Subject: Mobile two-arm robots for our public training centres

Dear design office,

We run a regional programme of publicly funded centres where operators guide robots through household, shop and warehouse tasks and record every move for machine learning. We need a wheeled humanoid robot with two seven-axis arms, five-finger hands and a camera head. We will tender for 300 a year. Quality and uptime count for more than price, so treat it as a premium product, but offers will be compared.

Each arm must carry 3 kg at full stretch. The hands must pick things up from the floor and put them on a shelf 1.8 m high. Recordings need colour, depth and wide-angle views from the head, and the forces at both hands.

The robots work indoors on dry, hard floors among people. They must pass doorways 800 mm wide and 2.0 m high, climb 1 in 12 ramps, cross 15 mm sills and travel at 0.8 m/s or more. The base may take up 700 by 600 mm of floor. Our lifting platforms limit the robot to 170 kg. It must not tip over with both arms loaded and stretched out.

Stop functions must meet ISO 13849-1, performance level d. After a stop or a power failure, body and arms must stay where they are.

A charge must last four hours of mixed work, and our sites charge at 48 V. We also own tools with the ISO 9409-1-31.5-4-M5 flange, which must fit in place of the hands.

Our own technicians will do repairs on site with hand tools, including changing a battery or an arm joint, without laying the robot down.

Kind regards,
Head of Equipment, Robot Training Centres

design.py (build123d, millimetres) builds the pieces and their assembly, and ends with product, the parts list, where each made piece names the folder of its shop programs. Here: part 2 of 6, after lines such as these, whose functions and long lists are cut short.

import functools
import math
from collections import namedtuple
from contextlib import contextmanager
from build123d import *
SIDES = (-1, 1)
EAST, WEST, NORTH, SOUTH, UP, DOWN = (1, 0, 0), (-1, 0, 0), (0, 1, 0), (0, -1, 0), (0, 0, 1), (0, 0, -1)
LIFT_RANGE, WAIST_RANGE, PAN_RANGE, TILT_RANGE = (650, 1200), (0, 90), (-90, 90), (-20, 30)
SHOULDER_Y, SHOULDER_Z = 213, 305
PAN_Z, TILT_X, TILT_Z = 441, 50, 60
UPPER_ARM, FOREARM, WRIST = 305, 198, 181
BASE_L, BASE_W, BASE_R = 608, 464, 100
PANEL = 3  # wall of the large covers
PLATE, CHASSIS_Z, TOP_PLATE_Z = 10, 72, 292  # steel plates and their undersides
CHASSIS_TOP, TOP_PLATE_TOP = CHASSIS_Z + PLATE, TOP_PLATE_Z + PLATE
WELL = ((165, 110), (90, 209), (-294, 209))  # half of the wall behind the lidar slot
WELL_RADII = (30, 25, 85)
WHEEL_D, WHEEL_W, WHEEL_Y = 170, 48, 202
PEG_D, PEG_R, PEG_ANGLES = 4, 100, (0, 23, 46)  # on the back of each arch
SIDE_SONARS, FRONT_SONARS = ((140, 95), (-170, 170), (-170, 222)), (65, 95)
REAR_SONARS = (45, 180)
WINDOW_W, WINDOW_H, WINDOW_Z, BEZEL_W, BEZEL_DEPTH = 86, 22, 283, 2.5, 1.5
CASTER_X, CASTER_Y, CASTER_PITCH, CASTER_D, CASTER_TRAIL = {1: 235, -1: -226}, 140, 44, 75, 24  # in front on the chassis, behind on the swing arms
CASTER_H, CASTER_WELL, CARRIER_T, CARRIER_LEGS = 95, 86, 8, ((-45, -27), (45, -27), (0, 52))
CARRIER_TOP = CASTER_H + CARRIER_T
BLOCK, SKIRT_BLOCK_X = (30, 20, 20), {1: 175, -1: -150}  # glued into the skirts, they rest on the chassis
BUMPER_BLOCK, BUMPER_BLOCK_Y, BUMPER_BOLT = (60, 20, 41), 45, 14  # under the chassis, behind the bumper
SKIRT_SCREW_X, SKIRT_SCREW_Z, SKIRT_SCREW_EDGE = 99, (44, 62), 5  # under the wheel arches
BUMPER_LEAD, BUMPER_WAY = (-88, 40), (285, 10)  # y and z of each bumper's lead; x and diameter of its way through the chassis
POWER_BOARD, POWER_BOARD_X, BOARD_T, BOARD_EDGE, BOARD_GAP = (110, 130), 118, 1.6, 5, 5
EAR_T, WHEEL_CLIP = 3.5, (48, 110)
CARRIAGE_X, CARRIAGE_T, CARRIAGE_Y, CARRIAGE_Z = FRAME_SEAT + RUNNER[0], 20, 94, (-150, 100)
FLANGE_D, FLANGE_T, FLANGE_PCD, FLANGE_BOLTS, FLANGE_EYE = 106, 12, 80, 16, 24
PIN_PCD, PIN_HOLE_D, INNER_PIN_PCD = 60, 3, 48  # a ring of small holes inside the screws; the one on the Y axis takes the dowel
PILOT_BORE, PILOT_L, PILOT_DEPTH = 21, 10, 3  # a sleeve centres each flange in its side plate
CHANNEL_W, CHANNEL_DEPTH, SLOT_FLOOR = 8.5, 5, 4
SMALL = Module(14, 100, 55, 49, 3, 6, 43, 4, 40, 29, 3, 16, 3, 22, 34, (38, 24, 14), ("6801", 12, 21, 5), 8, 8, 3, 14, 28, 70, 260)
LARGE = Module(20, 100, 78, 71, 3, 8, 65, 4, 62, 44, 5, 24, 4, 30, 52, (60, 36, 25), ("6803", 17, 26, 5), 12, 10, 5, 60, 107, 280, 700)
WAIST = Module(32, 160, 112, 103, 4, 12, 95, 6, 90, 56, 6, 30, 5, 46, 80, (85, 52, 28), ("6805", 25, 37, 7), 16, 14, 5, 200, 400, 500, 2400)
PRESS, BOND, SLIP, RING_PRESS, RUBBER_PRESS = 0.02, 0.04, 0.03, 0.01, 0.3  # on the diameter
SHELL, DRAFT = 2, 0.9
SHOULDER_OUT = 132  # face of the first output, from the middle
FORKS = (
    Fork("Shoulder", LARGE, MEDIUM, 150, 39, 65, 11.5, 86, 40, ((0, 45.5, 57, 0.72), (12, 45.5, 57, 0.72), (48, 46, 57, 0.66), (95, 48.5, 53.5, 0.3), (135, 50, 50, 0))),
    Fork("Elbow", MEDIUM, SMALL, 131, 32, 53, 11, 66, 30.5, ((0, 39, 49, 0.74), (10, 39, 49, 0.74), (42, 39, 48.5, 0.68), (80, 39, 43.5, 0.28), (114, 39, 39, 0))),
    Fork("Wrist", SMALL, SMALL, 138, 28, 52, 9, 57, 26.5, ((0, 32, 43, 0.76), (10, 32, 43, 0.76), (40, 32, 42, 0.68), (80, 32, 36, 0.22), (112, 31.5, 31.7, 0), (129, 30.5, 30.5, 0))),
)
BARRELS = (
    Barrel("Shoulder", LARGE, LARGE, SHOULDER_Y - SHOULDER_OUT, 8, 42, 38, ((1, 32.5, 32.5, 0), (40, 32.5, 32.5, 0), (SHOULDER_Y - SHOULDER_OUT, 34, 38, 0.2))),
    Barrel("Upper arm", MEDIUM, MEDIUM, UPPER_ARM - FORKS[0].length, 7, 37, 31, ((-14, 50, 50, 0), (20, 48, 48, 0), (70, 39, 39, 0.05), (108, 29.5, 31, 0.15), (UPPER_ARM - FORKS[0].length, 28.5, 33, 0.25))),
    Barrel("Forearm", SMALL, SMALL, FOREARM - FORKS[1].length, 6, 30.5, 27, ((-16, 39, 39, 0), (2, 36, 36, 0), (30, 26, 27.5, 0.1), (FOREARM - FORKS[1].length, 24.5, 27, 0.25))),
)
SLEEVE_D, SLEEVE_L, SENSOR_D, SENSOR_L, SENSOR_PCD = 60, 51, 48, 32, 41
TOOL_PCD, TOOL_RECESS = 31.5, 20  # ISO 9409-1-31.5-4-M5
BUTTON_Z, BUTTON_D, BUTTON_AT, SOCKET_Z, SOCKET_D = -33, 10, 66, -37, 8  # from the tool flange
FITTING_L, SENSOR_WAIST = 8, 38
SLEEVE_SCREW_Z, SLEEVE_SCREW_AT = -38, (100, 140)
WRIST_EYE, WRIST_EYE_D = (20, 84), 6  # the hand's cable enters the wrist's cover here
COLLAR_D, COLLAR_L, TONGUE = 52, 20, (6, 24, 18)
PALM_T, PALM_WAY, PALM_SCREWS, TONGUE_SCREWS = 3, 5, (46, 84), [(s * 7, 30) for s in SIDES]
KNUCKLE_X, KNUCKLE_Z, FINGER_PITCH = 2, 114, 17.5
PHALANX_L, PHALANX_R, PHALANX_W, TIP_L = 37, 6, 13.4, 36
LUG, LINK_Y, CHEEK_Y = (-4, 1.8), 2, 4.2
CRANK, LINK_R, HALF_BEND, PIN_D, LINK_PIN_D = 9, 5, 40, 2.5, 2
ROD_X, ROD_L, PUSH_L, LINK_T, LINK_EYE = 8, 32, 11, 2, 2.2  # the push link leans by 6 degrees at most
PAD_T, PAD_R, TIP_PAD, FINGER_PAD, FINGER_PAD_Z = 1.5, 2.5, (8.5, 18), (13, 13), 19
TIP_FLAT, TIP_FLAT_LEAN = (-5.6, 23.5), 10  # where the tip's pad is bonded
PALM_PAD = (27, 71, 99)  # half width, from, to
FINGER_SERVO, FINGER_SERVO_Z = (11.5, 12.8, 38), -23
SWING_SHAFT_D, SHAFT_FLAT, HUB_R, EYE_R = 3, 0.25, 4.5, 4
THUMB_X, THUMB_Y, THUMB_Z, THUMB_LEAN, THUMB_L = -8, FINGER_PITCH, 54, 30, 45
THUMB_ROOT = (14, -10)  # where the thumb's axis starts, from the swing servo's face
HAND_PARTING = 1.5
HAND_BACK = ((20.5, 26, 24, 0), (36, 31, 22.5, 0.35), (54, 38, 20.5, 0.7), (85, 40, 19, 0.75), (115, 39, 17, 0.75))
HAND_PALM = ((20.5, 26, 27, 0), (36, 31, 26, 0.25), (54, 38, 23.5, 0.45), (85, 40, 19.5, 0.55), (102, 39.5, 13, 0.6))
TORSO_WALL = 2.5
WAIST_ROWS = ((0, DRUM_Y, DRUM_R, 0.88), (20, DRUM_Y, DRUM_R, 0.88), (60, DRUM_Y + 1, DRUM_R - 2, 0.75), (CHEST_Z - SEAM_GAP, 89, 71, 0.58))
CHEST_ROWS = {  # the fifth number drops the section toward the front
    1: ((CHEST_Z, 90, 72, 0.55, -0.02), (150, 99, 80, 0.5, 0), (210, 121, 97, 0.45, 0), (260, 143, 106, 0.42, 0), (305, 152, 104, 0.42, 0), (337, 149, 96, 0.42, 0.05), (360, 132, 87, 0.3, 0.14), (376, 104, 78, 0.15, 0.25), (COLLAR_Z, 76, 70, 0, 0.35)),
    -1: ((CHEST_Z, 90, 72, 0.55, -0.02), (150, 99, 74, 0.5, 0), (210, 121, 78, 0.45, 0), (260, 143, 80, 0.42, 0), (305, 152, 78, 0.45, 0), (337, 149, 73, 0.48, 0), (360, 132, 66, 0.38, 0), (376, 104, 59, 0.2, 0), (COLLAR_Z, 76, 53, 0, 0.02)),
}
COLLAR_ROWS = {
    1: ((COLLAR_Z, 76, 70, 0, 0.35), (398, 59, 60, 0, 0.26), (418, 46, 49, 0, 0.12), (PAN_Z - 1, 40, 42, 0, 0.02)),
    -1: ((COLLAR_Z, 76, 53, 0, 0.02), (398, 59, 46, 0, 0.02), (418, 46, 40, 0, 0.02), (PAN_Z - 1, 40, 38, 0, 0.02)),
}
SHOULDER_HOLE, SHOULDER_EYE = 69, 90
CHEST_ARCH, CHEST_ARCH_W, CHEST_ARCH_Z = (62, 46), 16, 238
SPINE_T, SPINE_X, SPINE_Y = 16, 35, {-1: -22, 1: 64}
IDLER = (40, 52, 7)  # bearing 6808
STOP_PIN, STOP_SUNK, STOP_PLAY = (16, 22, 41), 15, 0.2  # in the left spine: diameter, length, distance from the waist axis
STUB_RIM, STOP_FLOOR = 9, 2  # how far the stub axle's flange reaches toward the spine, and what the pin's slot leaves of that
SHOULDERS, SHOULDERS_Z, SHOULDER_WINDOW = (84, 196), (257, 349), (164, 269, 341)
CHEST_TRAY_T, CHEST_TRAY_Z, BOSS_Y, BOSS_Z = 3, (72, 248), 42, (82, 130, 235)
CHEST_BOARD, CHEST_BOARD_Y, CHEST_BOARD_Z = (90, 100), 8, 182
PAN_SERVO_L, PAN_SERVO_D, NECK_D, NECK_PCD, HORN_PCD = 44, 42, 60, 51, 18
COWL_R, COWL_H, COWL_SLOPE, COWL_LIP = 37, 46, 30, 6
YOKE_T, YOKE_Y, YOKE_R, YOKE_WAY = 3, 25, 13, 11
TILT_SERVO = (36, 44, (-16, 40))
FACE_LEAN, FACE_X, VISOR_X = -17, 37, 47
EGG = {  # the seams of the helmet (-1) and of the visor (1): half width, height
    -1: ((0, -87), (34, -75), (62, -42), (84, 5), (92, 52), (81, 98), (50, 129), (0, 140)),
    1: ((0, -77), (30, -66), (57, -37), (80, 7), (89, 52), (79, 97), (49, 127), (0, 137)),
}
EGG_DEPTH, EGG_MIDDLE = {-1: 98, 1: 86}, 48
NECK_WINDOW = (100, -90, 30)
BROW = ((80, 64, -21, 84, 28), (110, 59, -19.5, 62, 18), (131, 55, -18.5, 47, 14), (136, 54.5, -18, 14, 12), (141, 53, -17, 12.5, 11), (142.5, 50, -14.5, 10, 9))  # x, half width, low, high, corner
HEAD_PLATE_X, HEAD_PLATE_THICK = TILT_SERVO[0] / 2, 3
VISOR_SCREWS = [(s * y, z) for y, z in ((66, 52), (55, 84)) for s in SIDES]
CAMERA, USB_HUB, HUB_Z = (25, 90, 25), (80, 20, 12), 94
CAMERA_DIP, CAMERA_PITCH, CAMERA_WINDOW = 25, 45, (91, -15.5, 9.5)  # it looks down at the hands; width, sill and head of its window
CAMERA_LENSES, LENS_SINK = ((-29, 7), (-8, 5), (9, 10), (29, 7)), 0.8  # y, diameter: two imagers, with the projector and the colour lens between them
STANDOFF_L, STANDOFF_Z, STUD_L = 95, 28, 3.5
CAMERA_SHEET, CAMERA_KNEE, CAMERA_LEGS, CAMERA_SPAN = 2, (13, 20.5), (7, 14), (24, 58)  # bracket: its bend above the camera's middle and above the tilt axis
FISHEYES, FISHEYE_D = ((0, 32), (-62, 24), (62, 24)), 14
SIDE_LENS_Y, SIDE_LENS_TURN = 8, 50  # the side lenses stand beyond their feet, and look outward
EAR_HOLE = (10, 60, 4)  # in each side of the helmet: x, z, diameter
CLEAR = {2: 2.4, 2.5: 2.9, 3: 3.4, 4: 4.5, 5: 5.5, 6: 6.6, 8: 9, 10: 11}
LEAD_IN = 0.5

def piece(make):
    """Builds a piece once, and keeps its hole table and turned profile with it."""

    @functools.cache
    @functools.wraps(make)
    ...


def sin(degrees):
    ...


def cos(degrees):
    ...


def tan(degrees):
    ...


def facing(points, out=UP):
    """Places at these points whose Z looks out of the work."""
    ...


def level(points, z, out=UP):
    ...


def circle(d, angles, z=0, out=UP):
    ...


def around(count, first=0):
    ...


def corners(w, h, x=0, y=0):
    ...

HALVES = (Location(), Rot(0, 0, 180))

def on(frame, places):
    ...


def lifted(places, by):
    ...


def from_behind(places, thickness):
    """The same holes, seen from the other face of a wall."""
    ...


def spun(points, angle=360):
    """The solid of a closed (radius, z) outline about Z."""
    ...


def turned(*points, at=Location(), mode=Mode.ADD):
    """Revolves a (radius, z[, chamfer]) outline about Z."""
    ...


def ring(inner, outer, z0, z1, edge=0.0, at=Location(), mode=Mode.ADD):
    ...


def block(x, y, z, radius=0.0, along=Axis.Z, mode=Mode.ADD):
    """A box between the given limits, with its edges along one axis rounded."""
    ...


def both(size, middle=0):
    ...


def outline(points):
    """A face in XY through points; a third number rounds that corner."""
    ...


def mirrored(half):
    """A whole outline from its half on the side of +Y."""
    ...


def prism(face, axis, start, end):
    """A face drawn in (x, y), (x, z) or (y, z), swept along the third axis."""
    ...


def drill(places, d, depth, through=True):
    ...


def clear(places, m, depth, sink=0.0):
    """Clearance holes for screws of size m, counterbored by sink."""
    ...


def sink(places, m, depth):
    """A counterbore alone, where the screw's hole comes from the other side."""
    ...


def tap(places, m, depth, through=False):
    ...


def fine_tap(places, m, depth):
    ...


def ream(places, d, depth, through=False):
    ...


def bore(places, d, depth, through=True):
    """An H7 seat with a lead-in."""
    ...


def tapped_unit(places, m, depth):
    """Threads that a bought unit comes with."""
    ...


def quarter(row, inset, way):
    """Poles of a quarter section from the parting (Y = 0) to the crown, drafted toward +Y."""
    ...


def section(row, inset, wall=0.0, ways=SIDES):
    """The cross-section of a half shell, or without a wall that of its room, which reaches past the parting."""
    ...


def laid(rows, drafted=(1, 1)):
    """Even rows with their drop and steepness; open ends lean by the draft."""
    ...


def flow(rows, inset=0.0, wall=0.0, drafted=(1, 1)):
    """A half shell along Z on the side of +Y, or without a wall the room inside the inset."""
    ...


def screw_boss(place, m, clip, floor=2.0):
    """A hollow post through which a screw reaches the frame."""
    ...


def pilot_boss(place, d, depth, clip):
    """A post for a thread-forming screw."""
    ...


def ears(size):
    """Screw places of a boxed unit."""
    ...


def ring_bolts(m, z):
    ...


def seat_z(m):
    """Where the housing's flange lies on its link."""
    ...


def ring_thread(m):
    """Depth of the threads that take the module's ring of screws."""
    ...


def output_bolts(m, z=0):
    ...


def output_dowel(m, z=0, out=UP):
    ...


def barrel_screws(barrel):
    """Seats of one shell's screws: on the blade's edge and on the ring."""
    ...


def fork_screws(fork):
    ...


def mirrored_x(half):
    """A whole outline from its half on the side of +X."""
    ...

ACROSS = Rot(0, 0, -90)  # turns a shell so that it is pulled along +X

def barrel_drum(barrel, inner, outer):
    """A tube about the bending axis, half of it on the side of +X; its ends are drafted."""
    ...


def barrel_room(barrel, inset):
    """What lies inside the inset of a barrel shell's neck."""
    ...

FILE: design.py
@piece
def make_barrel_shell(barrel):
    """Half of the cover that tapers from a rolling joint to the drum of the next bending joint."""
    root, rim = barrel_screws(barrel)
    inner = barrel.radius - SHELL
    with BuildPart() as shell:
        add(barrel_drum(barrel, 1, barrel.radius) - barrel_room(barrel, SHELL / 2))
        add(flow(barrel.rows, 0, SHELL, (1, 0)).moved(ACROSS))
        add(Solid.make_cylinder(inner, 200, Plane((0, -100, barrel.length), x_dir=WEST, z_dir=NORTH)), mode=Mode.SUBTRACT)
        screw_boss(root, 2.5, barrel_room(barrel, SHELL / 2))
        pad = barrel.radius - 1 - rim.position.X
        add(spun([(0, 0), (4, 0), (4.2, pad), (0, pad)]).moved(rim))
        add(spun([(0, -1), (CLEAR[2.5] / 2, -1), (CLEAR[2.5] / 2, 2), (2.6, 2), (2.7, 6), (0, 6)]).moved(rim), mode=Mode.SUBTRACT)
    return shell.part


def fork_skin(fork):
    """Ear and tube of a fork's cover; the ear's tip is round about the bending axis."""
    tip = Solid.revolve(Face(section(laid(fork.rows, (0, 1))[0], 0, SHELL, (1,))), 180, Axis.Y)
    return flow(fork.rows, 0, SHELL, (0, 1)) + tip


def crotch(fork, grow=0.0):
    """The gap between a fork's ears."""
    gap, bottom = fork.gap + grow, fork.crotch + grow
    lean = bottom * tan(DRAFT)
    return prism(outline(mirrored_x([(gap, -80), (gap, 0), (gap - lean, bottom, 0.72 * fork.gap + grow)])), "x", -90, 90)


def drum_of(fork):
    return next(b.radius for b in BARRELS if b.pitch is fork.pitch)


def saddle_start(fork):
    return 0.55 * fork.rows[0][1]


def saddle_bed(fork):
    return crotch(fork, SHELL) & Solid.make_box(200, 200, 100, Plane((-100, -100, saddle_start(fork))))


@piece
def make_fork_shell(fork):
    with BuildPart() as shell:
        add(fork_skin(fork))
        add(crotch(fork), mode=Mode.SUBTRACT)
        add(saddle_bed(fork), mode=Mode.SUBTRACT)
        for seat in fork_screws(fork):
            screw_boss(seat, 2.5, flow(fork.rows, SHELL / 2, 0, (0, 1)), 1.5)
        if fork is FORKS[-1]:
            ring(0, WRIST_EYE_D, 0, 60, at=across([WRIST_EYE], 0)[0], mode=Mode.SUBTRACT)
    return shell.part


def saddle_skin(fork):
    """The fork's whole outside, drafted along the link."""
    rows = [(row, (row[0] - saddle_start(fork)) * tan(1.2)) for row in laid(fork.rows, (0, 1))]
    return Solid.make_loft([Wire([Edge.make_bezier(*(Vector(p.X, up * p.Y, p.Z) for p in quarter(*row, way))) for way in SIDES for up in SIDES]) for row in rows])


@piece
def make_saddle(fork):
    """Closes the crotch between the ears."""
    with BuildPart() as saddle:
        add(saddle_bed(fork) - crotch(fork))
        add(saddle_skin(fork), mode=Mode.INTERSECT)
        add(Solid.make_cylinder(drum_of(fork) + 1, 200, Plane((0, -100, 0), x_dir=DOWN, z_dir=NORTH)), mode=Mode.SUBTRACT)
    return saddle.part


# ---------------------------------------------------------------- wrist: the tool flange at Z = 0

SENSOR_Z = FORKS[2].length - WRIST
SENSOR_TOP = SENSOR_Z + SENSOR_L


def sensor_bolts(z):
    return circle(SENSOR_PCD, around(3, 60), z)


def tool_bolts(z):
    return circle(TOOL_PCD, around(4, 45), z)


def wrist_fittings():
    """Places of the socket on top and of a lit button to each side of it."""
    return [Rot(0, 0, a) * Pos(SLEEVE_D / 2, 0, z) * Rot(0, 90, 0) * Rot(0, 0, 180) for a, z in ((0, SOCKET_Z), (-BUTTON_AT, BUTTON_Z), (BUTTON_AT, BUTTON_Z))]


def sleeve_screws():
    """They plug the holes through which the fittings' leads are hooked aside."""
    return [Rot(0, 0, s * a) * Pos(SLEEVE_D / 2, 0, SLEEVE_SCREW_Z) * Rot(0, 90, 0) for s in SIDES for a in SLEEVE_SCREW_AT]


@piece
def make_force_sensor():
    m = SMALL
    with BuildPart() as sensor:
        turned((m.pilot / 2, SENSOR_Z), (SENSOR_WAIST / 2, SENSOR_Z, 0.5), (SENSOR_WAIST / 2, SENSOR_TOP - 9), (SENSOR_D / 2 - SLIP / 2, SENSOR_TOP - 9), (SENSOR_D / 2 - SLIP / 2, SENSOR_TOP, 0.5), (0, SENSOR_TOP), (0, SENSOR_Z + 8), (m.pilot / 2, SENSOR_Z + 8))
        clear(output_bolts(m, SENSOR_TOP), m.out_bolt, SENSOR_L, SENSOR_L - 5)
        drill(output_dowel(m, SENSOR_Z, DOWN), m.dowel, 4.5, False)
        tapped_unit(sensor_bolts(SENSOR_TOP), 3, 8)
    return sensor.part


@piece
def make_wrist_sleeve():
    """Hangs on the sensor's tool side, and ends in the ISO 9409-1-31.5-4-M5 flange."""
    r, skirt = SLEEVE_D / 2, SMALL.d / 2 + 0.75
    with BuildPart() as sleeve:
        turned((TOOL_RECESS / 2, 0, LEAD_IN), (r, 0, 1), (r, -SLEEVE_L, 0.4), (skirt, -SLEEVE_L), (skirt, SENSOR_Z + 1), (SENSOR_D / 2, SENSOR_Z + 1, LEAD_IN), (SENSOR_D / 2, SENSOR_TOP), (TOOL_RECESS / 2, SENSOR_TOP))
        clear(sensor_bolts(0), 3, -SENSOR_TOP, 4)
        tap(tool_bolts(0), 5, -SENSOR_TOP, True)
        ream(circle(TOOL_PCD, [0]), 5, 6)
        socket, *buttons = wrist_fittings()
        fine_tap(buttons, BUTTON_D, 8)
        fine_tap([socket], SOCKET_D, 8)
        tap(sleeve_screws(), 3, 7, True)
    return sleeve.part


@piece
def make_lit_button():
    with BuildPart() as button:
        turned((0, -FITTING_L), (BUTTON_D / 2, -FITTING_L, 0.3), (BUTTON_D / 2, 0), (BUTTON_D / 2 + 1.5, 0), (BUTTON_D / 2 + 1.5, 1.2, 0.5), (3.5, 1.2), (3.5, 0.7), (0, 0.7))
    return button.part


WRIST_PLUG_H = 24


@piece
def make_wrist_plug():
    """M8 socket with its angled plug, which looks along +X."""
    with BuildPart() as plug:
        turned((0, -FITTING_L), (SOCKET_D / 2, -FITTING_L, 0.3), (SOCKET_D / 2, 0), (5, 0), (5, 10, 0.6), (3.8, 10), (3.8, 16), (5, 16), (5, WRIST_PLUG_H + 5, 1.5), (0, WRIST_PLUG_H + 5))
        turned((0, 0), (4, 0), (4, 9), (2.6, 22), (0, 22), at=Pos(0, 0, WRIST_PLUG_H) * Rot(0, 90, 0))
    return plug.part


# ================================================================ hand


def polar(r, angle):
    """(x, z) at an angle from +X toward +Z."""
    return r * cos(angle), r * sin(angle)


LINK_ROOT, LINK_TIP = polar(LINK_R, 180 + HALF_BEND), polar(LINK_R, -HALF_BEND)
LINK_L = math.dist(LINK_ROOT, (LINK_TIP[0], LINK_TIP[1] + PHALANX_L))
PLATE_X = PALM_T - KNUCKLE_X  # the palm plate's top, from the knuckle axis
FINGER_YS = [(1.5 - k) * FINGER_PITCH for k in range(4)]
KNUCKLE_SCREWS = facing([(PLATE_X, sum(LUG) / 2, z) for z in (-13, -19)], WEST)
FINGER_SERVO_SCREWS = facing([(PLATE_X, 0, FINGER_SERVO_Z - z) for z in (19, 33)], WEST)
SWING_SERVO_SCREWS = facing([(-THUMB_X, 0, z) for z in (8, 20)], EAST)


def across(points, y):
    return facing([(x, y, z) for x, z in points], NORTH)


def knuckle_place(y):
    return Pos(KNUCKLE_X, y, KNUCKLE_Z)


def thumb_place(side):
    return Pos(THUMB_X, side * THUMB_Y, THUMB_Z)


def tongue_screws(x):
    return facing([(x, y, z) for y, z in TONGUE_SCREWS], EAST)


def palm_way(side):
    """Where the leads of that hand's swing servo pass the plate."""
    return facing([(PALM_T, -side * 13, 46)], EAST)[0]


def palm_screws(x, out):
    return facing([(x, 0, z) for z in PALM_SCREWS], out)


@piece
def make_hand_collar():
    r, (thick, wide, long) = COLLAR_D / 2, TONGUE
    with BuildPart() as collar:
        turned((0, -3), ((TOOL_RECESS - SLIP) / 2, -3, LEAD_IN), ((TOOL_RECESS - SLIP) / 2, 0), (r + 1, 0, 0.5), (r + 1, 7, 1), (r, 7), (r, COLLAR_L + long), (0, COLLAR_L + long))
        block(both(60), both(60), (COLLAR_L, 60), mode=Mode.SUBTRACT)
        block((-thick, 0), both(wide), (COLLAR_L - 1, COLLAR_L + long))
        clear(tool_bolts(COLLAR_L), 5, COLLAR_L, 12)
        ream(circle(TOOL_PCD, [0], 0, DOWN), 5, 5)
        tap(tongue_screws(0), 3, thick, True)
        drill(facing([(r, 0, 13)], EAST), 5, 10, False)
        drill(level([(18, 0)], COLLAR_L), 4, 7.5, False)
    return collar.part


@piece
def make_palm_plate():
    with BuildPart() as plate:
        add(prism(outline(mirrored_x([(17, COLLAR_L + 1, 2), (33, 56, 4), (33, KNUCKLE_Z - 9, 2)])), "x", 0, PALM_T))
        for y in FINGER_YS:
            clear(lifted(on(knuckle_place(y), KNUCKLE_SCREWS + FINGER_SERVO_SCREWS), PALM_T), 2, PALM_T)
        for side in SIDES:
            clear(lifted(on(thumb_place(side), SWING_SERVO_SCREWS), PALM_T), 2, PALM_T)
        clear(tongue_screws(PALM_T), 3, PALM_T)
        clear(palm_screws(PALM_T, EAST), 2, PALM_T)
        drill([palm_way(side) for side in SIDES], PALM_WAY, PALM_T)
    return plate.part


def lug(ear):
    """A hinge eye with an ear for the link's pin."""
    middle, angle = (ear[0] / 2, ear[1] / 2), math.degrees(math.atan2(ear[1], ear[0]))
    with BuildSketch() as sketch:
        Circle(EYE_R)
        with Locations(middle):
            SlotCenterToCenter(LINK_R, 5.2, rotation=angle)
    return sketch.sketch


@piece
def make_knuckle():
    with BuildPart() as knuckle:
        with BuildSketch(Plane.XZ.offset(-LUG[1])):
            add(lug(LINK_ROOT))
            Polygon((-1.5, 0), (-1.5, -4), (PLATE_X, -8), (PLATE_X, -22.5), (5, -22.5), (5, -10), (4, -7), (4, 0), align=None)
        extrude(amount=LUG[1] - LUG[0])
        ream(across([(0, 0)], LUG[1]), PIN_D, LUG[1] - LUG[0], True)
        ream(across([LINK_ROOT], LUG[1]), LINK_PIN_D, LUG[1] - LUG[0], True)
        tap(KNUCKLE_SCREWS, 2, 5 - PLATE_X, True)
    return knuckle.part


@piece
def make_phalanx():
    """A channel; the push link is pinned between the cheeks of its crank."""
    with BuildPart() as phalanx:
        with BuildSketch(Plane.XZ):
            with Locations((0, PHALANX_L / 2)):
                SlotCenterToCenter(PHALANX_L, 2 * PHALANX_R, rotation=90)
            with Locations(polar(CRANK / 2, -HALF_BEND)):
                SlotCenterToCenter(CRANK, 5.4, rotation=-HALF_BEND)
        extrude(amount=PHALANX_W / 2, both=True)
        block((-20, PHALANX_R - 2), both(2 * CHEEK_Y), (-20, 60), mode=Mode.SUBTRACT)
        for z in ((-20, 9), (PHALANX_L - 12, 60)):
            block((0, 20), both(2 * CHEEK_Y), z, 1.6, Axis.X, Mode.SUBTRACT)
        ream(across([(0, 0), (0, PHALANX_L)], PHALANX_W / 2), PIN_D + 0.05, PHALANX_W, True)
        ream(across([polar(CRANK, -HALF_BEND)], PHALANX_W / 2), LINK_PIN_D, PHALANX_W, True)
    return phalanx.part


@piece
def make_finger_link(length):
    """The long one crosses from below the knuckle to above the middle joint, and curls the tip; the short one joins the servo's rod to the crank."""
    with BuildPart() as link:
        with BuildSketch():
            with Locations((length / 2, 0)):
                SlotCenterToCenter(length, 3)
            with Locations((0, 0), (length, 0)):
                Circle(LINK_EYE)
        extrude(amount=LINK_T)
        ream(level([(0, 0), (length, 0)], LINK_T), LINK_PIN_D + 0.05, LINK_T, True)
    return link.part


@piece
def make_pad(size):
    with BuildPart() as pad:
        block(both(size[0]), both(size[1]), (0, PAD_T), PAD_R)
    return pad.part


def round_loft(rows):
    """A solid along Z through ellipses: z, middle in x, half thickness, half width."""
    return Solid.make_loft([Wire([Edge.make_ellipse(a, b, Plane((x, 0, z)))]) for z, x, a, b in rows])


TIP_PAD_PLACE = Pos(TIP_FLAT[0], 0, TIP_FLAT[1]) * Rot(0, -90 - TIP_FLAT_LEAN, 0) * Rot(0, 0, 90)
FINGER_PAD_PLACE = Pos(-PHALANX_R, 0, FINGER_PAD_Z) * Rot(0, -90, 0)
TIP_SET_SCREW, HUB_SET_SCREW = facing([(-EYE_R, sum(LUG) / 2, 0)], WEST), facing([(HUB_R, 0, -5)], EAST)


@piece
def make_fingertip(thumb):
    """A finger's tip has an ear for its link; the thumb's has a set screw for its servo's shaft."""
    with BuildPart() as tip:
        with BuildSketch(Plane.XZ.offset(-LUG[1])):
            Circle(EYE_R) if thumb else add(lug(LINK_TIP))
            Polygon((-3.8, 0), (3.8, 0), (3.8, 9), (-3.8, 9), align=None)
        extrude(amount=LUG[1] - LUG[0])
        add(round_loft(((7, 0, 6, 6.4), (14, 0, 6.1, 6.5), (20, -0.6, 5.9, 6.4), (26, -2.2, 5.5, 6.2), (31, -4.2, 4.8, 5.6), (34.3, -5.7, 3.4, 4.1), (TIP_L, -6.4, 1.4, 1.8))))
        with Locations(TIP_PAD_PLACE):
            Box(20, TIP_PAD[1] + 0.5, 6, align=(Align.CENTER, Align.CENTER, Align.MIN), mode=Mode.SUBTRACT)
        ream(across([(0, 0)], LUG[1]), PIN_D, LUG[1] - LUG[0], True)
        if thumb:
            tap(TIP_SET_SCREW, 2, EYE_R - 0.7, True)
        else:
            ream(across([LINK_TIP], LUG[1]), LINK_PIN_D, LUG[1] - LUG[0], True)
    return tip.part


@piece
def make_finger_servo():
    high, wide, long = FINGER_SERVO
    with BuildPart() as servo:
        block((PLATE_X, PLATE_X + high), both(wide), (FINGER_SERVO_Z - long, FINGER_SERVO_Z), 1)
        drill(facing([(ROD_X, 0, FINGER_SERVO_Z)]), 3.1, ROD_L - 5, False)
        tapped_unit(FINGER_SERVO_SCREWS, 2, 3.6)
    return servo.part


@piece
def make_finger_rod():
    """The servo's rod, from the eye of its clevis."""
    with BuildPart() as rod:
        ring(0, 3, -ROD_L, -3, 0.3)
        block(both(2 * LINK_EYE), both(LINK_T + 3.2), (-4.2, LINK_EYE), 1.5, Axis.Y)
        block(both(6), both(LINK_T + 0.2), (-LINK_EYE - 0.4, 3), mode=Mode.SUBTRACT)
        drill(across([(0, 0)], 3), LINK_PIN_D, 6)
    return rod.part


THUMB_AXIS = Pos(-THUMB_ROOT[0], 0, THUMB_ROOT[1]) * Rot(0, THUMB_LEAN - 90, 0)  # along the thumb; X looks toward the fingers
THUMB_SEAT, THUMB_SEAT_L = THUMB_L - 12, 22


@piece
def make_servo_shaft(d, length, flat):
    """An output shaft with a flat at its free end."""
    with BuildPart() as shaft:
        ring(0, d - SLIP, 0, length, 0.2)
        block((d / 2 - SHAFT_FLAT, d), both(d), (0, flat), mode=Mode.SUBTRACT)
    return shaft.part


@piece
def make_swing_servo():
    with BuildPart() as servo:
        block((-6, -THUMB_X), both(12), (0, 26), 2)
        drill(facing([(0, 0, 0)], DOWN), SWING_SHAFT_D + 0.05, 6, False)
        tapped_unit(SWING_SERVO_SCREWS, 2, 3.6)
    return servo.part


@piece
def make_thumb_base():
    """Swings across the palm, and holds the servo that bends the tip."""
    with BuildPart() as thumb:
        ring(0, 2 * HUB_R, -10, -0.5, 0.5)
        block((-THUMB_ROOT[0] - 3, 0), both(8), (-10, -2))
        add(round_loft(((-5, 0, 4, 4.5), (0, 0, 8, 9), (8, -1, 10.5, 10.8), (17, -1, 10, 10.4), (26, -0.5, 8.5, 9.2), (THUMB_SEAT, 0, 7.2, 7.6))).moved(THUMB_AXIS))
        ream([Pos(0, 0, -0.5)], SWING_SHAFT_D, 9.5, True)
        tap(HUB_SET_SCREW, 2, HUB_R - 1, True)
        drill([THUMB_AXIS * Pos(0, 0, THUMB_SEAT)], 10, THUMB_SEAT_L, False)
        drill([THUMB_AXIS * Pos(0, 0, THUMB_SEAT - THUMB_SEAT_L)], 2.5, 24)
    return thumb.part


@piece
def make_bend_servo():
    """A round motor with a worm head beside the joint."""
    with BuildPart() as servo:
        ring(0, 10 - BOND, THUMB_SEAT - THUMB_SEAT_L + 1, THUMB_SEAT + 0.01, 0.3)
        ring(0, 13, THUMB_SEAT, THUMB_SEAT + 3, 0.5)
        with BuildSketch(Plane.XZ.offset(-LINK_Y)):
            with Locations((0, THUMB_L - 2.5)):
                SlotCenterToCenter(5, 10.6, rotation=90)
        extrude(amount=-4.4)
        block(both(8), (LINK_Y, LINK_Y + 3), (THUMB_SEAT + 2, THUMB_L))
        drill(across([(0, THUMB_L)], LINK_Y + 4.4), PIN_D + 0.05, 4.4)
    return servo.part


HAND_CONTROL = ((PALM_T, PALM_T + 6), both(28), (COLLAR_L + 3, 40))


@piece
def make_hand_controller():
    with BuildPart() as unit:
        block(*HAND_CONTROL, 1.5, Axis.X)
        clear(tongue_screws(HAND_CONTROL[0][1]), 3, 6)
    return unit.part


def hand_frame(way):
    """Lays a shell on the hand's parting, pulled out of its back (1) or its palm (-1)."""
    return Pos(HAND_PARTING, 0, 0) * Rot(0, 0, -90 * way)


@piece
def make_hand_back():
    with BuildPart() as shell:
        add(flow(HAND_BACK, 0, 1.6).moved(hand_frame(1)))
        for seat in palm_screws(PALM_T, EAST):
            pilot_boss(seat, 2.2, 8, flow(HAND_BACK, 0.8).moved(hand_frame(1)))
    return shell.part


def thumb_window(side):
    return prism(outline([(side * 4, 27, 5), (side * 60, 27), (side * 60, 68), (side * 4, 68, 5)]), "x", -60, -0.5)


@piece
def make_hand_palm(side):
    with BuildPart() as shell:
        add(flow(HAND_PALM, 0, 1.6).moved(hand_frame(-1)))
        add(thumb_window(side), mode=Mode.SUBTRACT)
        for seat in palm_screws(0, WEST):
            screw_boss(seat, 2.5, flow(HAND_PALM, 0.8).moved(hand_frame(-1)), 1.6)
    return shell.part


@piece
def make_palm_pad():
    half, low, high = PALM_PAD
    with BuildPart() as pad:
        add(flow(HAND_PALM, -PAD_T, PAD_T).moved(hand_frame(-1)))
        add(prism(outline(mirrored_x([(half, low, 6), (half, high, 6)])), "x", -60, 0), mode=Mode.INTERSECT)
        ring(0, 8, 0, 60, at=palm_screws(0, WEST)[1], mode=Mode.SUBTRACT)
    return pad.part


# ================================================================ torso: from the waist axis

WAIST_FACE = CARRIAGE_Y - FLANGE_T
WAIST_MODULE = Pos(0, -WAIST_FACE, 0) * Rot(90, 0, 0)
TRAY_FRONT = SPINE_X + CHEST_TRAY_T
TRAY_SCREWS = facing([(TRAY_FRONT, y, z) for y in SPINE_Y.values() for z in (105, 222)], EAST)
CHEST_BOARD_FRAME = Pos(TRAY_FRONT, CHEST_BOARD_Y, CHEST_BOARD_Z) * Rot(0, 90, 0)
CONVERTER, CHEST_CONVERTER = (50, 56, 30), Location(Plane((SPINE_X, sum(SPINE_Y.values()) / 2, CHEST_BOARD_Z), x_dir=UP, z_dir=WEST))  # behind the tray


def board_holes(size, z):
    return level(corners(size[0] - 2 * BOARD_EDGE, size[1] - 2 * BOARD_EDGE), z)


def flange_bolts(z):
    return circle(FLANGE_PCD, around(FLANGE_BOLTS, 180 / FLANGE_BOLTS), z)


def flange_dowel(z):
    return circle(PIN_PCD, [90], z)


def pilot_seat():
    """The end of a waist flange's bore: the centring sleeve stops on its shoulder."""
    return (FLANGE_EYE / 2, FLANGE_T, LEAD_IN), (FLANGE_EYE / 2, FLANGE_T - PILOT_DEPTH), (PILOT_BORE / 2, FLANGE_T - PILOT_DEPTH)


@piece
def make_pilot_sleeve():
    with BuildPart() as sleeve:
        ring(PILOT_BORE, FLANGE_EYE - PRESS, 0, PILOT_L, LEAD_IN)
    return sleeve.part


def front_bosses(heights):
    return facing([(TRAY_FRONT, s * BOSS_Y, z) for s in SIDES for z in heights], EAST)


def back_bosses(heights, ys=tuple(SPINE_Y.values())):
    return facing([(-SPINE_X, y, z) for y in ys for z in heights], WEST)


def spine_bolts(z, ys=tuple(SPINE_Y.values())):
    return level([(s * 22, y) for y in ys for s in SIDES], z)


def shoulder_module(side):
    return Pos(0, side * SHOULDER_OUT, SHOULDER_Z) * Rot(-90 * side, 0, 0)


def neck_bolts(z):
    return circle(NECK_PCD, around(4), z)


@piece
def make_waist_flange():
    """Between the waist's output and the right side plate; the CAN cables and the head's fibre enter through its slot."""
    m = WAIST
    with BuildPart() as flange:
        turned((PILOT_BORE / 2, 2.5), (m.pilot / 2, 2.5), (m.pilot / 2, 0, LEAD_IN), (FLANGE_D / 2, 0, 0.5), (FLANGE_D / 2, FLANGE_T, 0.8), *pilot_seat())
        block((-FLANGE_D, 0), both(CHANNEL_W), (SLOT_FLOOR, FLANGE_T), mode=Mode.SUBTRACT)
        clear(output_bolts(m, FLANGE_T), m.out_bolt, FLANGE_T, 6.4)
        ream(output_dowel(m, FLANGE_T), m.dowel, FLANGE_T, True)
        ream(flange_dowel(FLANGE_T), 4, 6)
        tap(flange_bolts(FLANGE_T), 5, FLANGE_T, True)
    return flange.part


STUB_L = WAIST_FACE - SPINE_Y[1] - SPINE_T / 2
STOP_SEAT = facing([(0, SPINE_Y[1] + SPINE_T / 2, STOP_PIN[2])], NORTH)


def stop_slot():
    """The stop pin's way round the waist axis; the cutter leaves round ends that fit the pin."""
    d, _, r = STOP_PIN
    half, play = d / 2 + STOP_PLAY, math.degrees(STOP_PLAY / r)
    first, last = WAIST_RANGE[0] - 90 + play, WAIST_RANGE[1] - 90 - play
    middle = (first + last) / 2
    rounds = ((r + half, first, 0), (r + half, middle, 0), (r + half, last, 0), (r, last, half), (r - half, last, 0), (r - half, middle, 0), (r - half, first, 0), (r, first, -half))
    points = [Vector(*polar(reach, a), 0) + Vector(*polar(aside, a + 90), 0) for reach, a, aside in rounds]
    return Face(Wire([Edge.make_three_point_arc(points[k], points[k + 1], points[(k + 2) % 8]) for k in (0, 2, 4, 6)]))


@piece
def make_stub_axle():
    """Floats in the waist's left bearing, so that the torso slips in between the side plates; the 48 V cores enter through its straight slot, and the curved one stops the waist."""
    journal, shoulder = (IDLER[0] - SLIP) / 2, 0.5 - STUB_L
    with BuildPart() as stub:
        turned((PILOT_BORE / 2, -STUB_L - IDLER[2] - 1, 1), (journal, -STUB_L - IDLER[2] - 1, LEAD_IN), (journal, shoulder), (journal + 1.5, shoulder), (journal + 1.5, -STUB_RIM), (FLANGE_D / 2, -STUB_RIM, 0.5), (FLANGE_D / 2, FLANGE_T, 0.8), *pilot_seat())
        block((-FLANGE_D, 0), both(CHANNEL_W), (SLOT_FLOOR, FLANGE_T), mode=Mode.SUBTRACT)
        add(prism(stop_slot(), "z", -STUB_L, -STOP_FLOOR), mode=Mode.SUBTRACT)
        ream(flange_dowel(FLANGE_T), 4, 6)
        tap(flange_bolts(FLANGE_T), 5, 11)
    return stub.part


@piece
def make_spine(side):
    """The right plate holds the waist module, the left one the idler bearing."""
    y, top = SPINE_Y[side], SHOULDERS_Z[0]
    with BuildPart() as spine:
        with BuildSketch(Plane.XZ.offset(-y)) as plan:
            Circle(WAIST.d / 2 if side < 0 else SPINE_X)
            Rectangle(2 * SPINE_X, top, align=(Align.CENTER, Align.MIN))
            if side < 0:
                fillet([v for v in plan.vertices() if abs(abs(v.X) - SPINE_X) < 0.01 and v.Y < 60], 25)
            with Locations((0, 110), (0, 190)):
                RectangleRounded(2 * SPINE_X - 30, 66, 12, mode=Mode.SUBTRACT)
        extrude(amount=SPINE_T / 2, both=True)
        if side < 0:
            bore([WAIST_MODULE * Pos(0, 0, seat_z(WAIST))], WAIST.body, SPINE_T)
            tap(on(WAIST_MODULE, ring_bolts(WAIST, seat_z(WAIST))), WAIST.bolt, ring_thread(WAIST))
        else:
            face = facing([(0, y + SPINE_T / 2, 0)], NORTH)
            bore(face, IDLER[1] - RING_PRESS, IDLER[2], False)
            ream(STOP_SEAT, STOP_PIN[0] - PRESS, SPINE_T, True)
            ring(0, IDLER[1] - 4, -SPINE_T, 0, at=face[0], mode=Mode.SUBTRACT)
        tap(spine_bolts(top, [y]), 6, 13)
        ream(level([(0, y)], top), 5, 7)
        tap(back_bosses(BOSS_Z, [y]), 3, 8)
        tap(lifted([p for p in TRAY_SCREWS if abs(p.position.Y - y) < 1], -CHEST_TRAY_T), 3, 8)
    return spine.part


@piece
def make_shoulder_block():
    """A frame that holds both first arm modules back to back."""
    (deep, wide), (low, high), (span, sill, lintel) = SHOULDERS, SHOULDERS_Z, SHOULDER_WINDOW
    with BuildPart() as frame:
        block(both(deep), both(wide), (low, high))
        block(both(deep), both(span), (sill, lintel), 8.5, Axis.X, Mode.SUBTRACT)
        for side in SIDES:
            bore([shoulder_module(side) * Pos(0, 0, seat_z(LARGE))], LARGE.body, (wide - span) / 2 + 3)
            tap(on(shoulder_module(side), ring_bolts(LARGE, seat_z(LARGE))), LARGE.bolt, ring_thread(LARGE))
        sink(spine_bolts(high), 6, high - sill + 6.2)
        clear(from_behind(spine_bolts(sill), sill - low), 6, sill - low)
        ream(level([(0, y) for y in SPINE_Y.values()], low, DOWN), 5, 7)
        tap(neck_bolts(high), 4, high - lintel, True)
        bore([Pos(0, 0, high)], 30, high - lintel)
    return frame.part


@piece
def make_chest_tray():
    with BuildPart() as tray:
        block((SPINE_X, TRAY_FRONT), (-52, 72), CHEST_TRAY_Z, 4, Axis.X)
        block((SPINE_X, TRAY_FRONT), (-8, 32), (98, 122), 8, Axis.X, Mode.SUBTRACT)
        clear(TRAY_SCREWS + front_bosses(BOSS_Z), 3, CHEST_TRAY_T)
        tap(on(CHEST_BOARD_FRAME, board_holes(CHEST_BOARD, 0)), 3, CHEST_TRAY_T, True)
        tap(on(CHEST_CONVERTER, lifted(ears(CONVERTER), -EAR_T)), 4, CHEST_TRAY_T, True)
    return tray.part


@piece
def make_board(size):
    with BuildPart() as board:
        block(both(size[0]), both(size[1]), (0, BOARD_T))
        drill(board_holes(size, BOARD_T), 3.2, BOARD_T)
    return board.part

def torso_frame(way):
    """Lays a shell so that it is pulled forward (1) or back (-1)."""
    return Rot(0, 0, -90 * way)


def waist_skin(way, inset=0.0, wall=0.0):
    """Half of the drum, and the black body above it."""
    drum = Solid.revolve(Face(section(laid(WAIST_ROWS, (0, 1))[0], inset, wall)), 90, Axis((0, 0, 0), WEST)) if wall else None
    upper = flow(WAIST_ROWS, inset, wall, (0, 1))
    return (upper + drum if wall else upper).moved(torso_frame(way))


def torso_bosses(way, heights, clip):
    if way > 0:
        for seat in front_bosses(heights):
            pilot_boss(seat, 2.9, 10, clip)
    else:
        for seat in back_bosses(heights):
            screw_boss(seat, 3, clip)


@piece
def make_waist_shell(way):
    with BuildPart() as shell:
        add(waist_skin(way, 0, TORSO_WALL))
        add(Solid.make_cylinder(FLANGE_D / 2 + 2, 400, Plane((0, -200, 0), x_dir=(-way, 0, 0), z_dir=NORTH)), mode=Mode.SUBTRACT)
        torso_bosses(way, BOSS_Z[:1], waist_skin(way, TORSO_WALL / 2))
    return shell.part


def chest_arch(shrink=0.0):
    (a, b), w = CHEST_ARCH, CHEST_ARCH_W
    with BuildSketch() as arch:
        with Locations((0, CHEST_ARCH_Z)):
            Ellipse(a - shrink, b - shrink)
            Ellipse(a - w + shrink, b - w + shrink, mode=Mode.SUBTRACT)
        with Locations((0, CHEST_ARCH_Z + 6 + shrink)):
            Rectangle(3 * a, 2 * b, align=(Align.CENTER, Align.MIN), mode=Mode.INTERSECT)
    return prism(arch.sketch.face(), "x", 60, 130)


@piece
def make_chest_shell(way):
    rows = CHEST_ROWS[way]
    with BuildPart() as shell:
        add(flow(rows, 0, TORSO_WALL).moved(torso_frame(way)))
        add(Solid.make_cylinder(SHOULDER_HOLE / 2, 400, Plane((0, -200, SHOULDER_Z), x_dir=(-way, 0, 0), z_dir=NORTH)), mode=Mode.SUBTRACT)
        for side in SIDES:
            ring(0, 6, 360, 400, at=Pos(0, side * SHOULDER_EYE, 0) * Rot(0, 0, 90 + 90 * way), mode=Mode.SUBTRACT)
        if way > 0:
            add(chest_arch(), mode=Mode.SUBTRACT)
        torso_bosses(way, BOSS_Z[1:], flow(rows, TORSO_WALL / 2).moved(torso_frame(way)))
    return shell.part


@piece
def make_chest_window():
    with BuildPart() as window:
        add(flow(CHEST_ROWS[1], 0, TORSO_WALL).moved(torso_frame(1)))
        add(chest_arch(BOND), mode=Mode.INTERSECT)
    return window.part


@piece
def make_collar(way):
    with BuildPart() as collar:
        add(flow(COLLAR_ROWS[way], 0, TORSO_WALL).moved(torso_frame(way)))
    return collar.part


# ================================================================ neck and head

NECK_POST_L = PAN_Z - PAN_SERVO_L - SHOULDERS_Z[1]
COWL_FLOOR, COWL_SLEEVE = 2, 4.5  # steel sleeves carry the yoke through the cowl's floor
TILT = Pos(TILT_X, 0, TILT_Z)


def horn_bolts(z):
    return circle(HORN_PCD, around(4, 45), z)


def tilt_horn(side):
    return Pos(0, side * YOKE_Y, 0) * Rot(-90 * side, 0, 0)


@piece
def make_neck_post():
    with BuildPart() as post:
        turned((12, -3), (15 - SLIP / 2, -3, LEAD_IN), (15 - SLIP / 2, 0), (NECK_D / 2, 0, 0.5), (NECK_D / 2, NECK_POST_L, 0.5), (20, NECK_POST_L, LEAD_IN), (20, 5), (12, 5))
        clear(neck_bolts(NECK_POST_L), 4, NECK_POST_L)
    return post.part


@piece
def make_pan_servo():
    """Hollow geared servo; the horn's face is at Z = 0."""
    with BuildPart() as servo:
        turned((7.1, -PAN_SERVO_L - 2), (20 - SLIP / 2, -PAN_SERVO_L - 2, 0.5), (20 - SLIP / 2, -PAN_SERVO_L), (NECK_D / 2, -PAN_SERVO_L), (NECK_D / 2, 4 - PAN_SERVO_L), (PAN_SERVO_D / 2, 4 - PAN_SERVO_L), (PAN_SERVO_D / 2, -5.2, 1), (7.1, -5.2))
        clear(neck_bolts(4 - PAN_SERVO_L), 4, 4)
    return servo.part


@piece
def make_pan_horn():
    with BuildPart() as horn:
        turned((5, -PAN_SERVO_L), (7, -PAN_SERVO_L), (7, -5), (14, -5), (14, 0, 0.3), (5, 0))
        tapped_unit(horn_bolts(0), 3, 4.8)
    return horn.part


def above_cowl():
    """What lies over the cowl's rim, which slopes down to a lip at the front."""
    rim = [(-100, COWL_H + 60 * tan(COWL_SLOPE)), ((COWL_H - COWL_LIP) / tan(COWL_SLOPE) - 40, COWL_LIP), (100, COWL_LIP)]
    return prism(outline([*rim, (100, 150), (-100, 150)]), "y", -100, 100)


@piece
def make_cowl():
    """Turns with the neck, and shields it from behind."""
    top = COWL_R + COWL_H * tan(2)
    with BuildPart() as cowl:
        turned((5, 0), (COWL_R, 0, 1), (top, COWL_H + 20), (top - SHELL, COWL_H + 20), (COWL_R - SHELL, COWL_FLOOR), (5, COWL_FLOOR))
        add(above_cowl(), mode=Mode.SUBTRACT)
        drill(horn_bolts(COWL_FLOOR), COWL_SLEEVE + 0.1, COWL_FLOOR)
    return cowl.part


YOKE_BEND_TOP = COWL_FLOOR + 2 * YOKE_T


def yoke_cheek():
    """Outline of a cheek in (x, z), from the top of its bend."""
    with BuildSketch() as cheek:
        lean = math.degrees(math.atan2(TILT_Z - YOKE_BEND_TOP - 8, TILT_X))
        nx, nz = YOKE_R * sin(lean), YOKE_R * cos(lean)
        Polygon((-YOKE_R - 1, YOKE_BEND_TOP), (YOKE_R + 1, YOKE_BEND_TOP), (YOKE_R + 1, YOKE_BEND_TOP + 5), (TILT_X + nx, TILT_Z - nz), (TILT_X - nx, TILT_Z + nz), (-YOKE_R - 1, YOKE_BEND_TOP + 14), align=None)
        with Locations((TILT_X, TILT_Z)):
            Circle(YOKE_R)
    return cheek.sketch.face()


@piece
def make_yoke():
    """Bent from sheet; it grips both horns of the tilt servo."""
    outer = YOKE_Y + YOKE_T
    with BuildPart() as yoke:
        add(prism(outline(mirrored_x([(outer, COWL_FLOOR, 2 * YOKE_T), (outer, YOKE_BEND_TOP + 1)])), "x", -YOKE_R - 1, YOKE_R + 1))
        add(prism(outline(mirrored_x([(YOKE_Y, COWL_FLOOR + YOKE_T, YOKE_T), (YOKE_Y, YOKE_BEND_TOP + 2)])), "x", -20, 20), mode=Mode.SUBTRACT)
        for side in SIDES:
            add(prism(yoke_cheek(), "y", side * YOKE_Y, side * outer))
            clear(on(TILT * tilt_horn(side), horn_bolts(YOKE_T)), 3, YOKE_T)
        clear(horn_bolts(COWL_FLOOR + YOKE_T), 3, YOKE_T)
        drill([Pos(0, 0, COWL_FLOOR + YOKE_T)], YOKE_WAY, YOKE_T)
    return yoke.part


def on_face(points, x, out=EAST):
    return facing([(x, y, z) for y, z in points], out)


HEAD_PLATE_FRONT = HEAD_PLATE_X + HEAD_PLATE_THICK
SERVO_BOLTS = corners(28, 16, 0, 24)
CAMERA_BOLTS = [(s * CAMERA_PITCH / 2, 0) for s in SIDES]
STANDOFFS = [(s * CAMERA_PITCH / 2, STANDOFF_Z) for s in SIDES]
CAMERA_BEND = Pos(HEAD_PLATE_FRONT + STANDOFF_L - CAMERA_SHEET, 0, CAMERA_KNEE[1])  # the axis of the bracket's bend
CAMERA_PLACE = CAMERA_BEND * Rot(0, CAMERA_DIP, 0) * Pos(2 * CAMERA_SHEET, 0, -CAMERA_KNEE[0])
HEAD_CABLE_WAY, HEAD_WAY_D = (0, 60), 12
HUB_PLACE = Location(Plane((HEAD_PLATE_FRONT, 0, HUB_Z), x_dir=NORTH, z_dir=EAST))


def fisheye_bolts(y, z):
    return [(y, z + s * 12) for s in SIDES]


@piece
def make_tilt_servo():
    deep, wide, z = TILT_SERVO
    with BuildPart() as servo:
        block(both(deep), both(wide - 5), z, 4, Axis.Y)
        drill(across([(0, 0)], wide / 2), 10.1, wide)
        tapped_unit(on_face(SERVO_BOLTS, HEAD_PLATE_X), 3, 6)
    return servo.part


@piece
def make_tilt_horns():
    with BuildPart() as horns:
        ring(0, 10, -YOKE_Y, YOKE_Y, at=Rot(90, 0, 0))
        for side in SIDES:
            ring(0, 25, -4.8, 0, 0.3, at=tilt_horn(side))
            tapped_unit(on(tilt_horn(side), horn_bolts(0)), 3, 4.2)
    return horns.part


@piece
def make_head_plate():
    with BuildPart() as plate:
        add(prism(outline(mirrored_x([(28, -8, 3), (69, 10, 8), (77, 56, 20), (54, 106, 8)])), "x", HEAD_PLATE_X, HEAD_PLATE_FRONT))
        clear(on_face(SERVO_BOLTS, HEAD_PLATE_FRONT), 3, HEAD_PLATE_THICK)
        clear(on_face(VISOR_SCREWS, HEAD_PLATE_FRONT), 2, HEAD_PLATE_THICK)
        tap(on_face(STANDOFFS, HEAD_PLATE_FRONT), 3, HEAD_PLATE_THICK, True)
        tap(on_face([p for f in FISHEYES for p in fisheye_bolts(*f)], HEAD_PLATE_FRONT), 2, HEAD_PLATE_THICK, True)
        tap(on(HUB_PLACE, lifted(ears(USB_HUB), -EAR_T)), 3, HEAD_PLATE_THICK, True)
        drill(on_face([HEAD_CABLE_WAY], HEAD_PLATE_FRONT), HEAD_WAY_D, HEAD_PLATE_THICK)
    return plate.part


@piece
def make_camera_bracket():
    """Bent from sheet: two ears on the standoffs, and a leg that dips the depth camera."""
    t, (leg, ear), (gap, wide) = CAMERA_SHEET, CAMERA_LEGS, CAMERA_SPAN
    with BuildPart() as bracket:
        add(Solid.make_box(t, wide, leg + CAMERA_KNEE[0], Plane((-t, -wide / 2, -leg))).moved(CAMERA_PLACE))
        add(spun([(t, -wide / 2), (2 * t, -wide / 2), (2 * t, wide / 2), (t, wide / 2)], CAMERA_DIP).moved(CAMERA_BEND * Rot(-90, 0, 0)))
        add(Solid.make_box(t, wide, ear, Plane((t, -wide / 2, 0))).moved(CAMERA_BEND))
        add(Solid.make_box(40, gap, 40, Plane((-20, -gap / 2, leg))).moved(CAMERA_PLACE), mode=Mode.SUBTRACT)
        clear(on(CAMERA_PLACE, on_face(CAMERA_BOLTS, 0)) + on_face(STANDOFFS, HEAD_PLATE_FRONT + STANDOFF_L + t), 3, t)
    return bracket.part


def head_seam(way, x, inset=0.0, size=1.0):
    """The rim of the visor (1) or of the helmet (-1), inset and shrunk about the head's middle."""
    half = EGG[way]
    seam = Edge.make_spline([(0, y, z - EGG_MIDDLE) for y, z in [*half, *((-y, z) for y, z in reversed(half[1:-1]))]], periodic=True)
    points = [seam @ (k / 24) - (seam % (k / 24)).cross(Vector(EAST)) * inset for k in range(24)]
    return Wire([Edge.make_spline([Vector(x, p.Y * size, EGG_MIDDLE + p.Z * size) for p in points], periodic=True, parameters=list(range(25)))])


def egg(way, inset=0.0, past=0.0):
    """The face (1) or the back (-1) of the head."""
    deep, start = EGG_DEPTH[way] - inset, VISOR_X if way > 0 else FACE_X
    turns = (-math.degrees(past / deep), 10, 20, 30, 40, 50, 60, 70, 79, 87)
    return Solid.make_loft([head_seam(way, start + way * deep * sin(t), inset, cos(max(t, 0)) * (1 - 1.5 * tan(DRAFT) * sin(t))) for t in turns])


@piece
def make_face_ring():
    """The white border of the visor."""
    with BuildPart() as border:
        add(Solid.make_loft([head_seam(-1, FACE_X), head_seam(1, VISOR_X)], ruled=True))
        add(Solid.make_loft([head_seam(-1, FACE_X - 0.1, TORSO_WALL), head_seam(1, VISOR_X + 0.1, TORSO_WALL)], ruled=True), mode=Mode.SUBTRACT)
    return border.part


def neck_window():
    wide, low, high = NECK_WINDOW
    face = Plane.YZ.offset(FACE_X - 12) * outline(mirrored_x([(30, low, 14), (wide / 2, low + 42, 30), (wide / 2, high, 30)]))
    return Solid.extrude_taper(-face.face(), Vector(-145, 0, 0), -0.6)


@piece
def make_helmet():
    with BuildPart() as helmet:
        add(egg(-1) - egg(-1, TORSO_WALL, 1))
        add(neck_window(), mode=Mode.SUBTRACT)
        for seat in on_face(VISOR_SCREWS, HEAD_PLATE_X, WEST):
            screw_boss(seat, 2.5, egg(-1, TORSO_WALL / 2))
        x, z, d = EAR_HOLE
        drill([facing([(x, s * (EGG[-1][4][0] - 2), z)], (0, s, 0))[0] for s in SIDES], d, 8)
    return helmet.part


def brow(inset=0.0):
    """The bulge over the cameras: a bar below, and a face that leans back above it."""
    sections = [(x - inset, outline([(y, z, r - inset) for y, z in mirrored_x([(half - inset, low + inset), (half - inset, high - inset)])])) for x, half, low, high, r in BROW]
    return Solid.make_loft([(Plane.YZ.offset(x) * face).face().outer_wire() for x, face in sections], ruled=True)


def lens_windows():
    """The depth camera's whole face is open, and each fisheye's lens stands out through its hole."""
    wide, sill, head = CAMERA_WINDOW
    lenses = [Solid.make_cylinder((FISHEYE_D + 1) / 2, 90, Plane((VISOR_X + 13, y + math.copysign(SIDE_LENS_Y, y) * bool(y), z), z_dir=EAST)) for y, z in FISHEYES]
    return [prism(outline(mirrored_x([(wide / 2, sill, 10), (wide / 2, head, 8)])), "x", BROW[2][0], BROW[-1][0] + 5), *lenses]


@piece
def make_visor():
    with BuildPart() as visor:
        add([egg(1), brow()])
        add([egg(1, TORSO_WALL, 1), brow(TORSO_WALL)], mode=Mode.SUBTRACT)
        add(lens_windows(), mode=Mode.SUBTRACT)
        for seat in on_face(VISOR_SCREWS, HEAD_PLATE_FRONT):
            pilot_boss(seat, 2.2, 10, egg(1, TORSO_WALL / 2, VISOR_X - HEAD_PLATE_X))
    return visor.part


@piece
def make_depth_camera(mount):
    """90 x 25 x 25, looking along +X from its back at X = 0; two M3 at 45 behind it or below it."""
    deep, wide, high = CAMERA
    with BuildPart() as camera:
        block((0, deep), both(wide), both(high), 10, Axis.X)
        if mount == "below":
            block((deep, deep + 4), both(WINDOW_W - 1), both(WINDOW_H - 1), 10, Axis.X)
            tapped_unit(level([(deep / 2, s * CAMERA_PITCH / 2) for s in SIDES], -high / 2, DOWN), 3, 6)
        else:
            tapped_unit(on_face(CAMERA_BOLTS, 0, WEST), 3, 4.5)
        for y, d in CAMERA_LENSES:
            ring(0, d, -LENS_SINK, 0, at=on_face([(y, 0)], deep + 4 * (mount == "below"))[0], mode=Mode.SUBTRACT)
    return camera.part


@piece
def make_standoff(length):
    with BuildPart() as standoff:
        turned((0, -STUD_L), (1.5, -STUD_L, 0.3), (1.5, 0), (3.5, 0), (3.5, length), (0, length))
        tapped_unit([Pos(0, 0, length)], 3, 8)
    return standoff.part


@piece
def make_fisheye(length, sideways):
    """Board camera, standing on Z = 0, with its lens on top; a side camera's head is turned toward +Y."""
    r, tube = FISHEYE_D / 2, Pos(0, SIDE_LENS_Y * sideways, 0)
    with BuildPart() as camera:
        block(both(30), (-8, 8 + 4 * sideways), (0, 3), 2)
        ring(0, FISHEYE_D - sideways, 2, length - r, at=tube)
        with Locations(tube * Pos(0, 0, length - r) * Rot(-SIDE_LENS_TURN * sideways, 0, 0)):
            Sphere(r - 0.1)
            Cylinder(r / 2, r - 0.4, align=(Align.CENTER, Align.CENTER, Align.MIN))
        clear(level([(s * 12, 0) for s in SIDES], 3), 2, 3)
    return camera.part


# ================================================================ base: on the floor's origin


def plan(inset=0.0):
    return outline([(x, y, BASE_R - inset) for x, y in mirrored([(BASE_L / 2 - inset, BASE_W / 2 - inset), (inset - BASE_L / 2, BASE_W / 2 - inset)])])


def drafted(face, z0, z1, angle=1.0):
    """A face drawn at z0 that shrinks toward z1."""
    flat = face.moved(Pos(0, 0, z0))
    return Solid.extrude_taper(flat if z1 > z0 else -flat, Vector(0, 0, z1 - z0), angle)


def well(inset=0.0):
    face = outline(mirrored([(*p, r) for p, r in zip(WELL, WELL_RADII)]))
    return Face(face.outer_wire().offset_2d(-inset)) if inset else face


def arch_outline(r):
    with BuildSketch() as arch:
        with Locations((0, WHEEL_D / 2)):
            Circle(r)
        Rectangle(2 * r, WHEEL_D / 2, align=(Align.CENTER, Align.MIN))
    return arch.sketch.face()


def sonars(way):
    """Places of the ultrasonic sensors in the front (1) or rear (-1) skirt."""
    places = [facing([(x, s * BASE_W / 2, z)], (0, s, 0))[0] for s in SIDES for x, z in SIDE_SONARS if x * way > 0]
    y, z = FRONT_SONARS if way > 0 else REAR_SONARS
    return places + facing([(way * BASE_L / 2, s * y, z) for s in SIDES], (way, 0, 0))


def skirt_blocks(way):
    return level([(SKIRT_BLOCK_X[way], s * (BASE_W / 2 - PANEL - BLOCK[1] / 2)) for s in SIDES], CHASSIS_TOP)


def skirt_screws(way):
    return [facing([(way * SKIRT_SCREW_X, s * BASE_W / 2, z)], (0, s, 0))[0] for s in SIDES for z in SKIRT_SCREW_Z]


def bumper_lead(way):
    return facing([(way * BASE_L / 2, *BUMPER_LEAD)], (way, 0, 0))[0]


def bumper_blocks():
    """Beside the wheels and at both ends; each one's +Y lies against the skirt."""
    inset, x = PANEL + BUMPER_BLOCK[1] / 2, SKIRT_SCREW_X - SKIRT_SCREW_EDGE + BUMPER_BLOCK[0] / 2
    sides = [Pos(s * x, BASE_W / 2 - inset, 0) for s in SIDES]
    ends = [Pos(BASE_L / 2 - inset, s * BUMPER_BLOCK_Y, 0) * Rot(0, 0, -90) for s in SIDES]
    return [turn * place for turn in HALVES for place in sides + ends]


def bumper_bolts(z):
    return level([(s * BUMPER_BOLT, 0) for s in SIDES], z, DOWN)


def carrier(side):
    """Over a front caster; its +Y looks toward the nearer side."""
    return Pos(CASTER_X[1], side * CASTER_Y, 0) * Rot(0, 0, 90 - 90 * side)


def under_top_plate(side):
    """Over a rear caster, upside down; its +Y looks toward the nearer side."""
    return Pos(CASTER_X[-1], side * (CASTER_Y + 3), TOP_PLATE_Z) * Rot(0, 0, 90 - 90 * side) * Rot(0, 180, 0)


def carrier_legs(z):
    return [carrier(side) * leg for side in SIDES for leg in level(CARRIER_LEGS, z)]


def arch_pegs(y=0):
    return facing([(way * PEG_R * cos(a), y, WHEEL_D / 2 + PEG_R * sin(a)) for way in SIDES for a in PEG_ANGLES], NORTH)


def wheel_clips():
    return [Pos(WHEEL_CLIP[0], s * WHEEL_CLIP[1], CHASSIS_TOP) * Rot(0, 0, 90 - 90 * s) for s in SIDES]


# boxed units on the chassis, on the casters' carriers and under the top plate: size, sockets, place
BASE_UNITS = {
    "Wheel drive": ((140, 90, 31), 4, [Pos(228, 0, CHASSIS_TOP) * Rot(0, 0, 90)]),
    "Converter": (CONVERTER, 3, [carrier(s) * Pos(0, 0, CARRIER_TOP) * HALVES[1] for s in SIDES]),
    "Contactor": ((38, 34, 56), 3, [Pos(162, s * 108, CHASSIS_TOP) * Rot(0, 0, 90) for s in SIDES]),
}
DECK_UNITS = {"Base controller": ((74, 46, 24), 5, [under_top_plate(1)]), "Safety relay": ((92, 46, 45), 7, [under_top_plate(-1)])}
POWER_BOARD_FRAME = Pos(POWER_BOARD_X, 0, CHASSIS_TOP)
PIVOT_BOLTS = [(s * 14, 0) for s in SIDES]
CLIP_SCREW = Pos(0, 11, 1)


def caster_bolts(way, side, z):
    return level(corners(CASTER_PITCH, CASTER_PITCH, CASTER_X[way], side * CASTER_Y), z, DOWN)
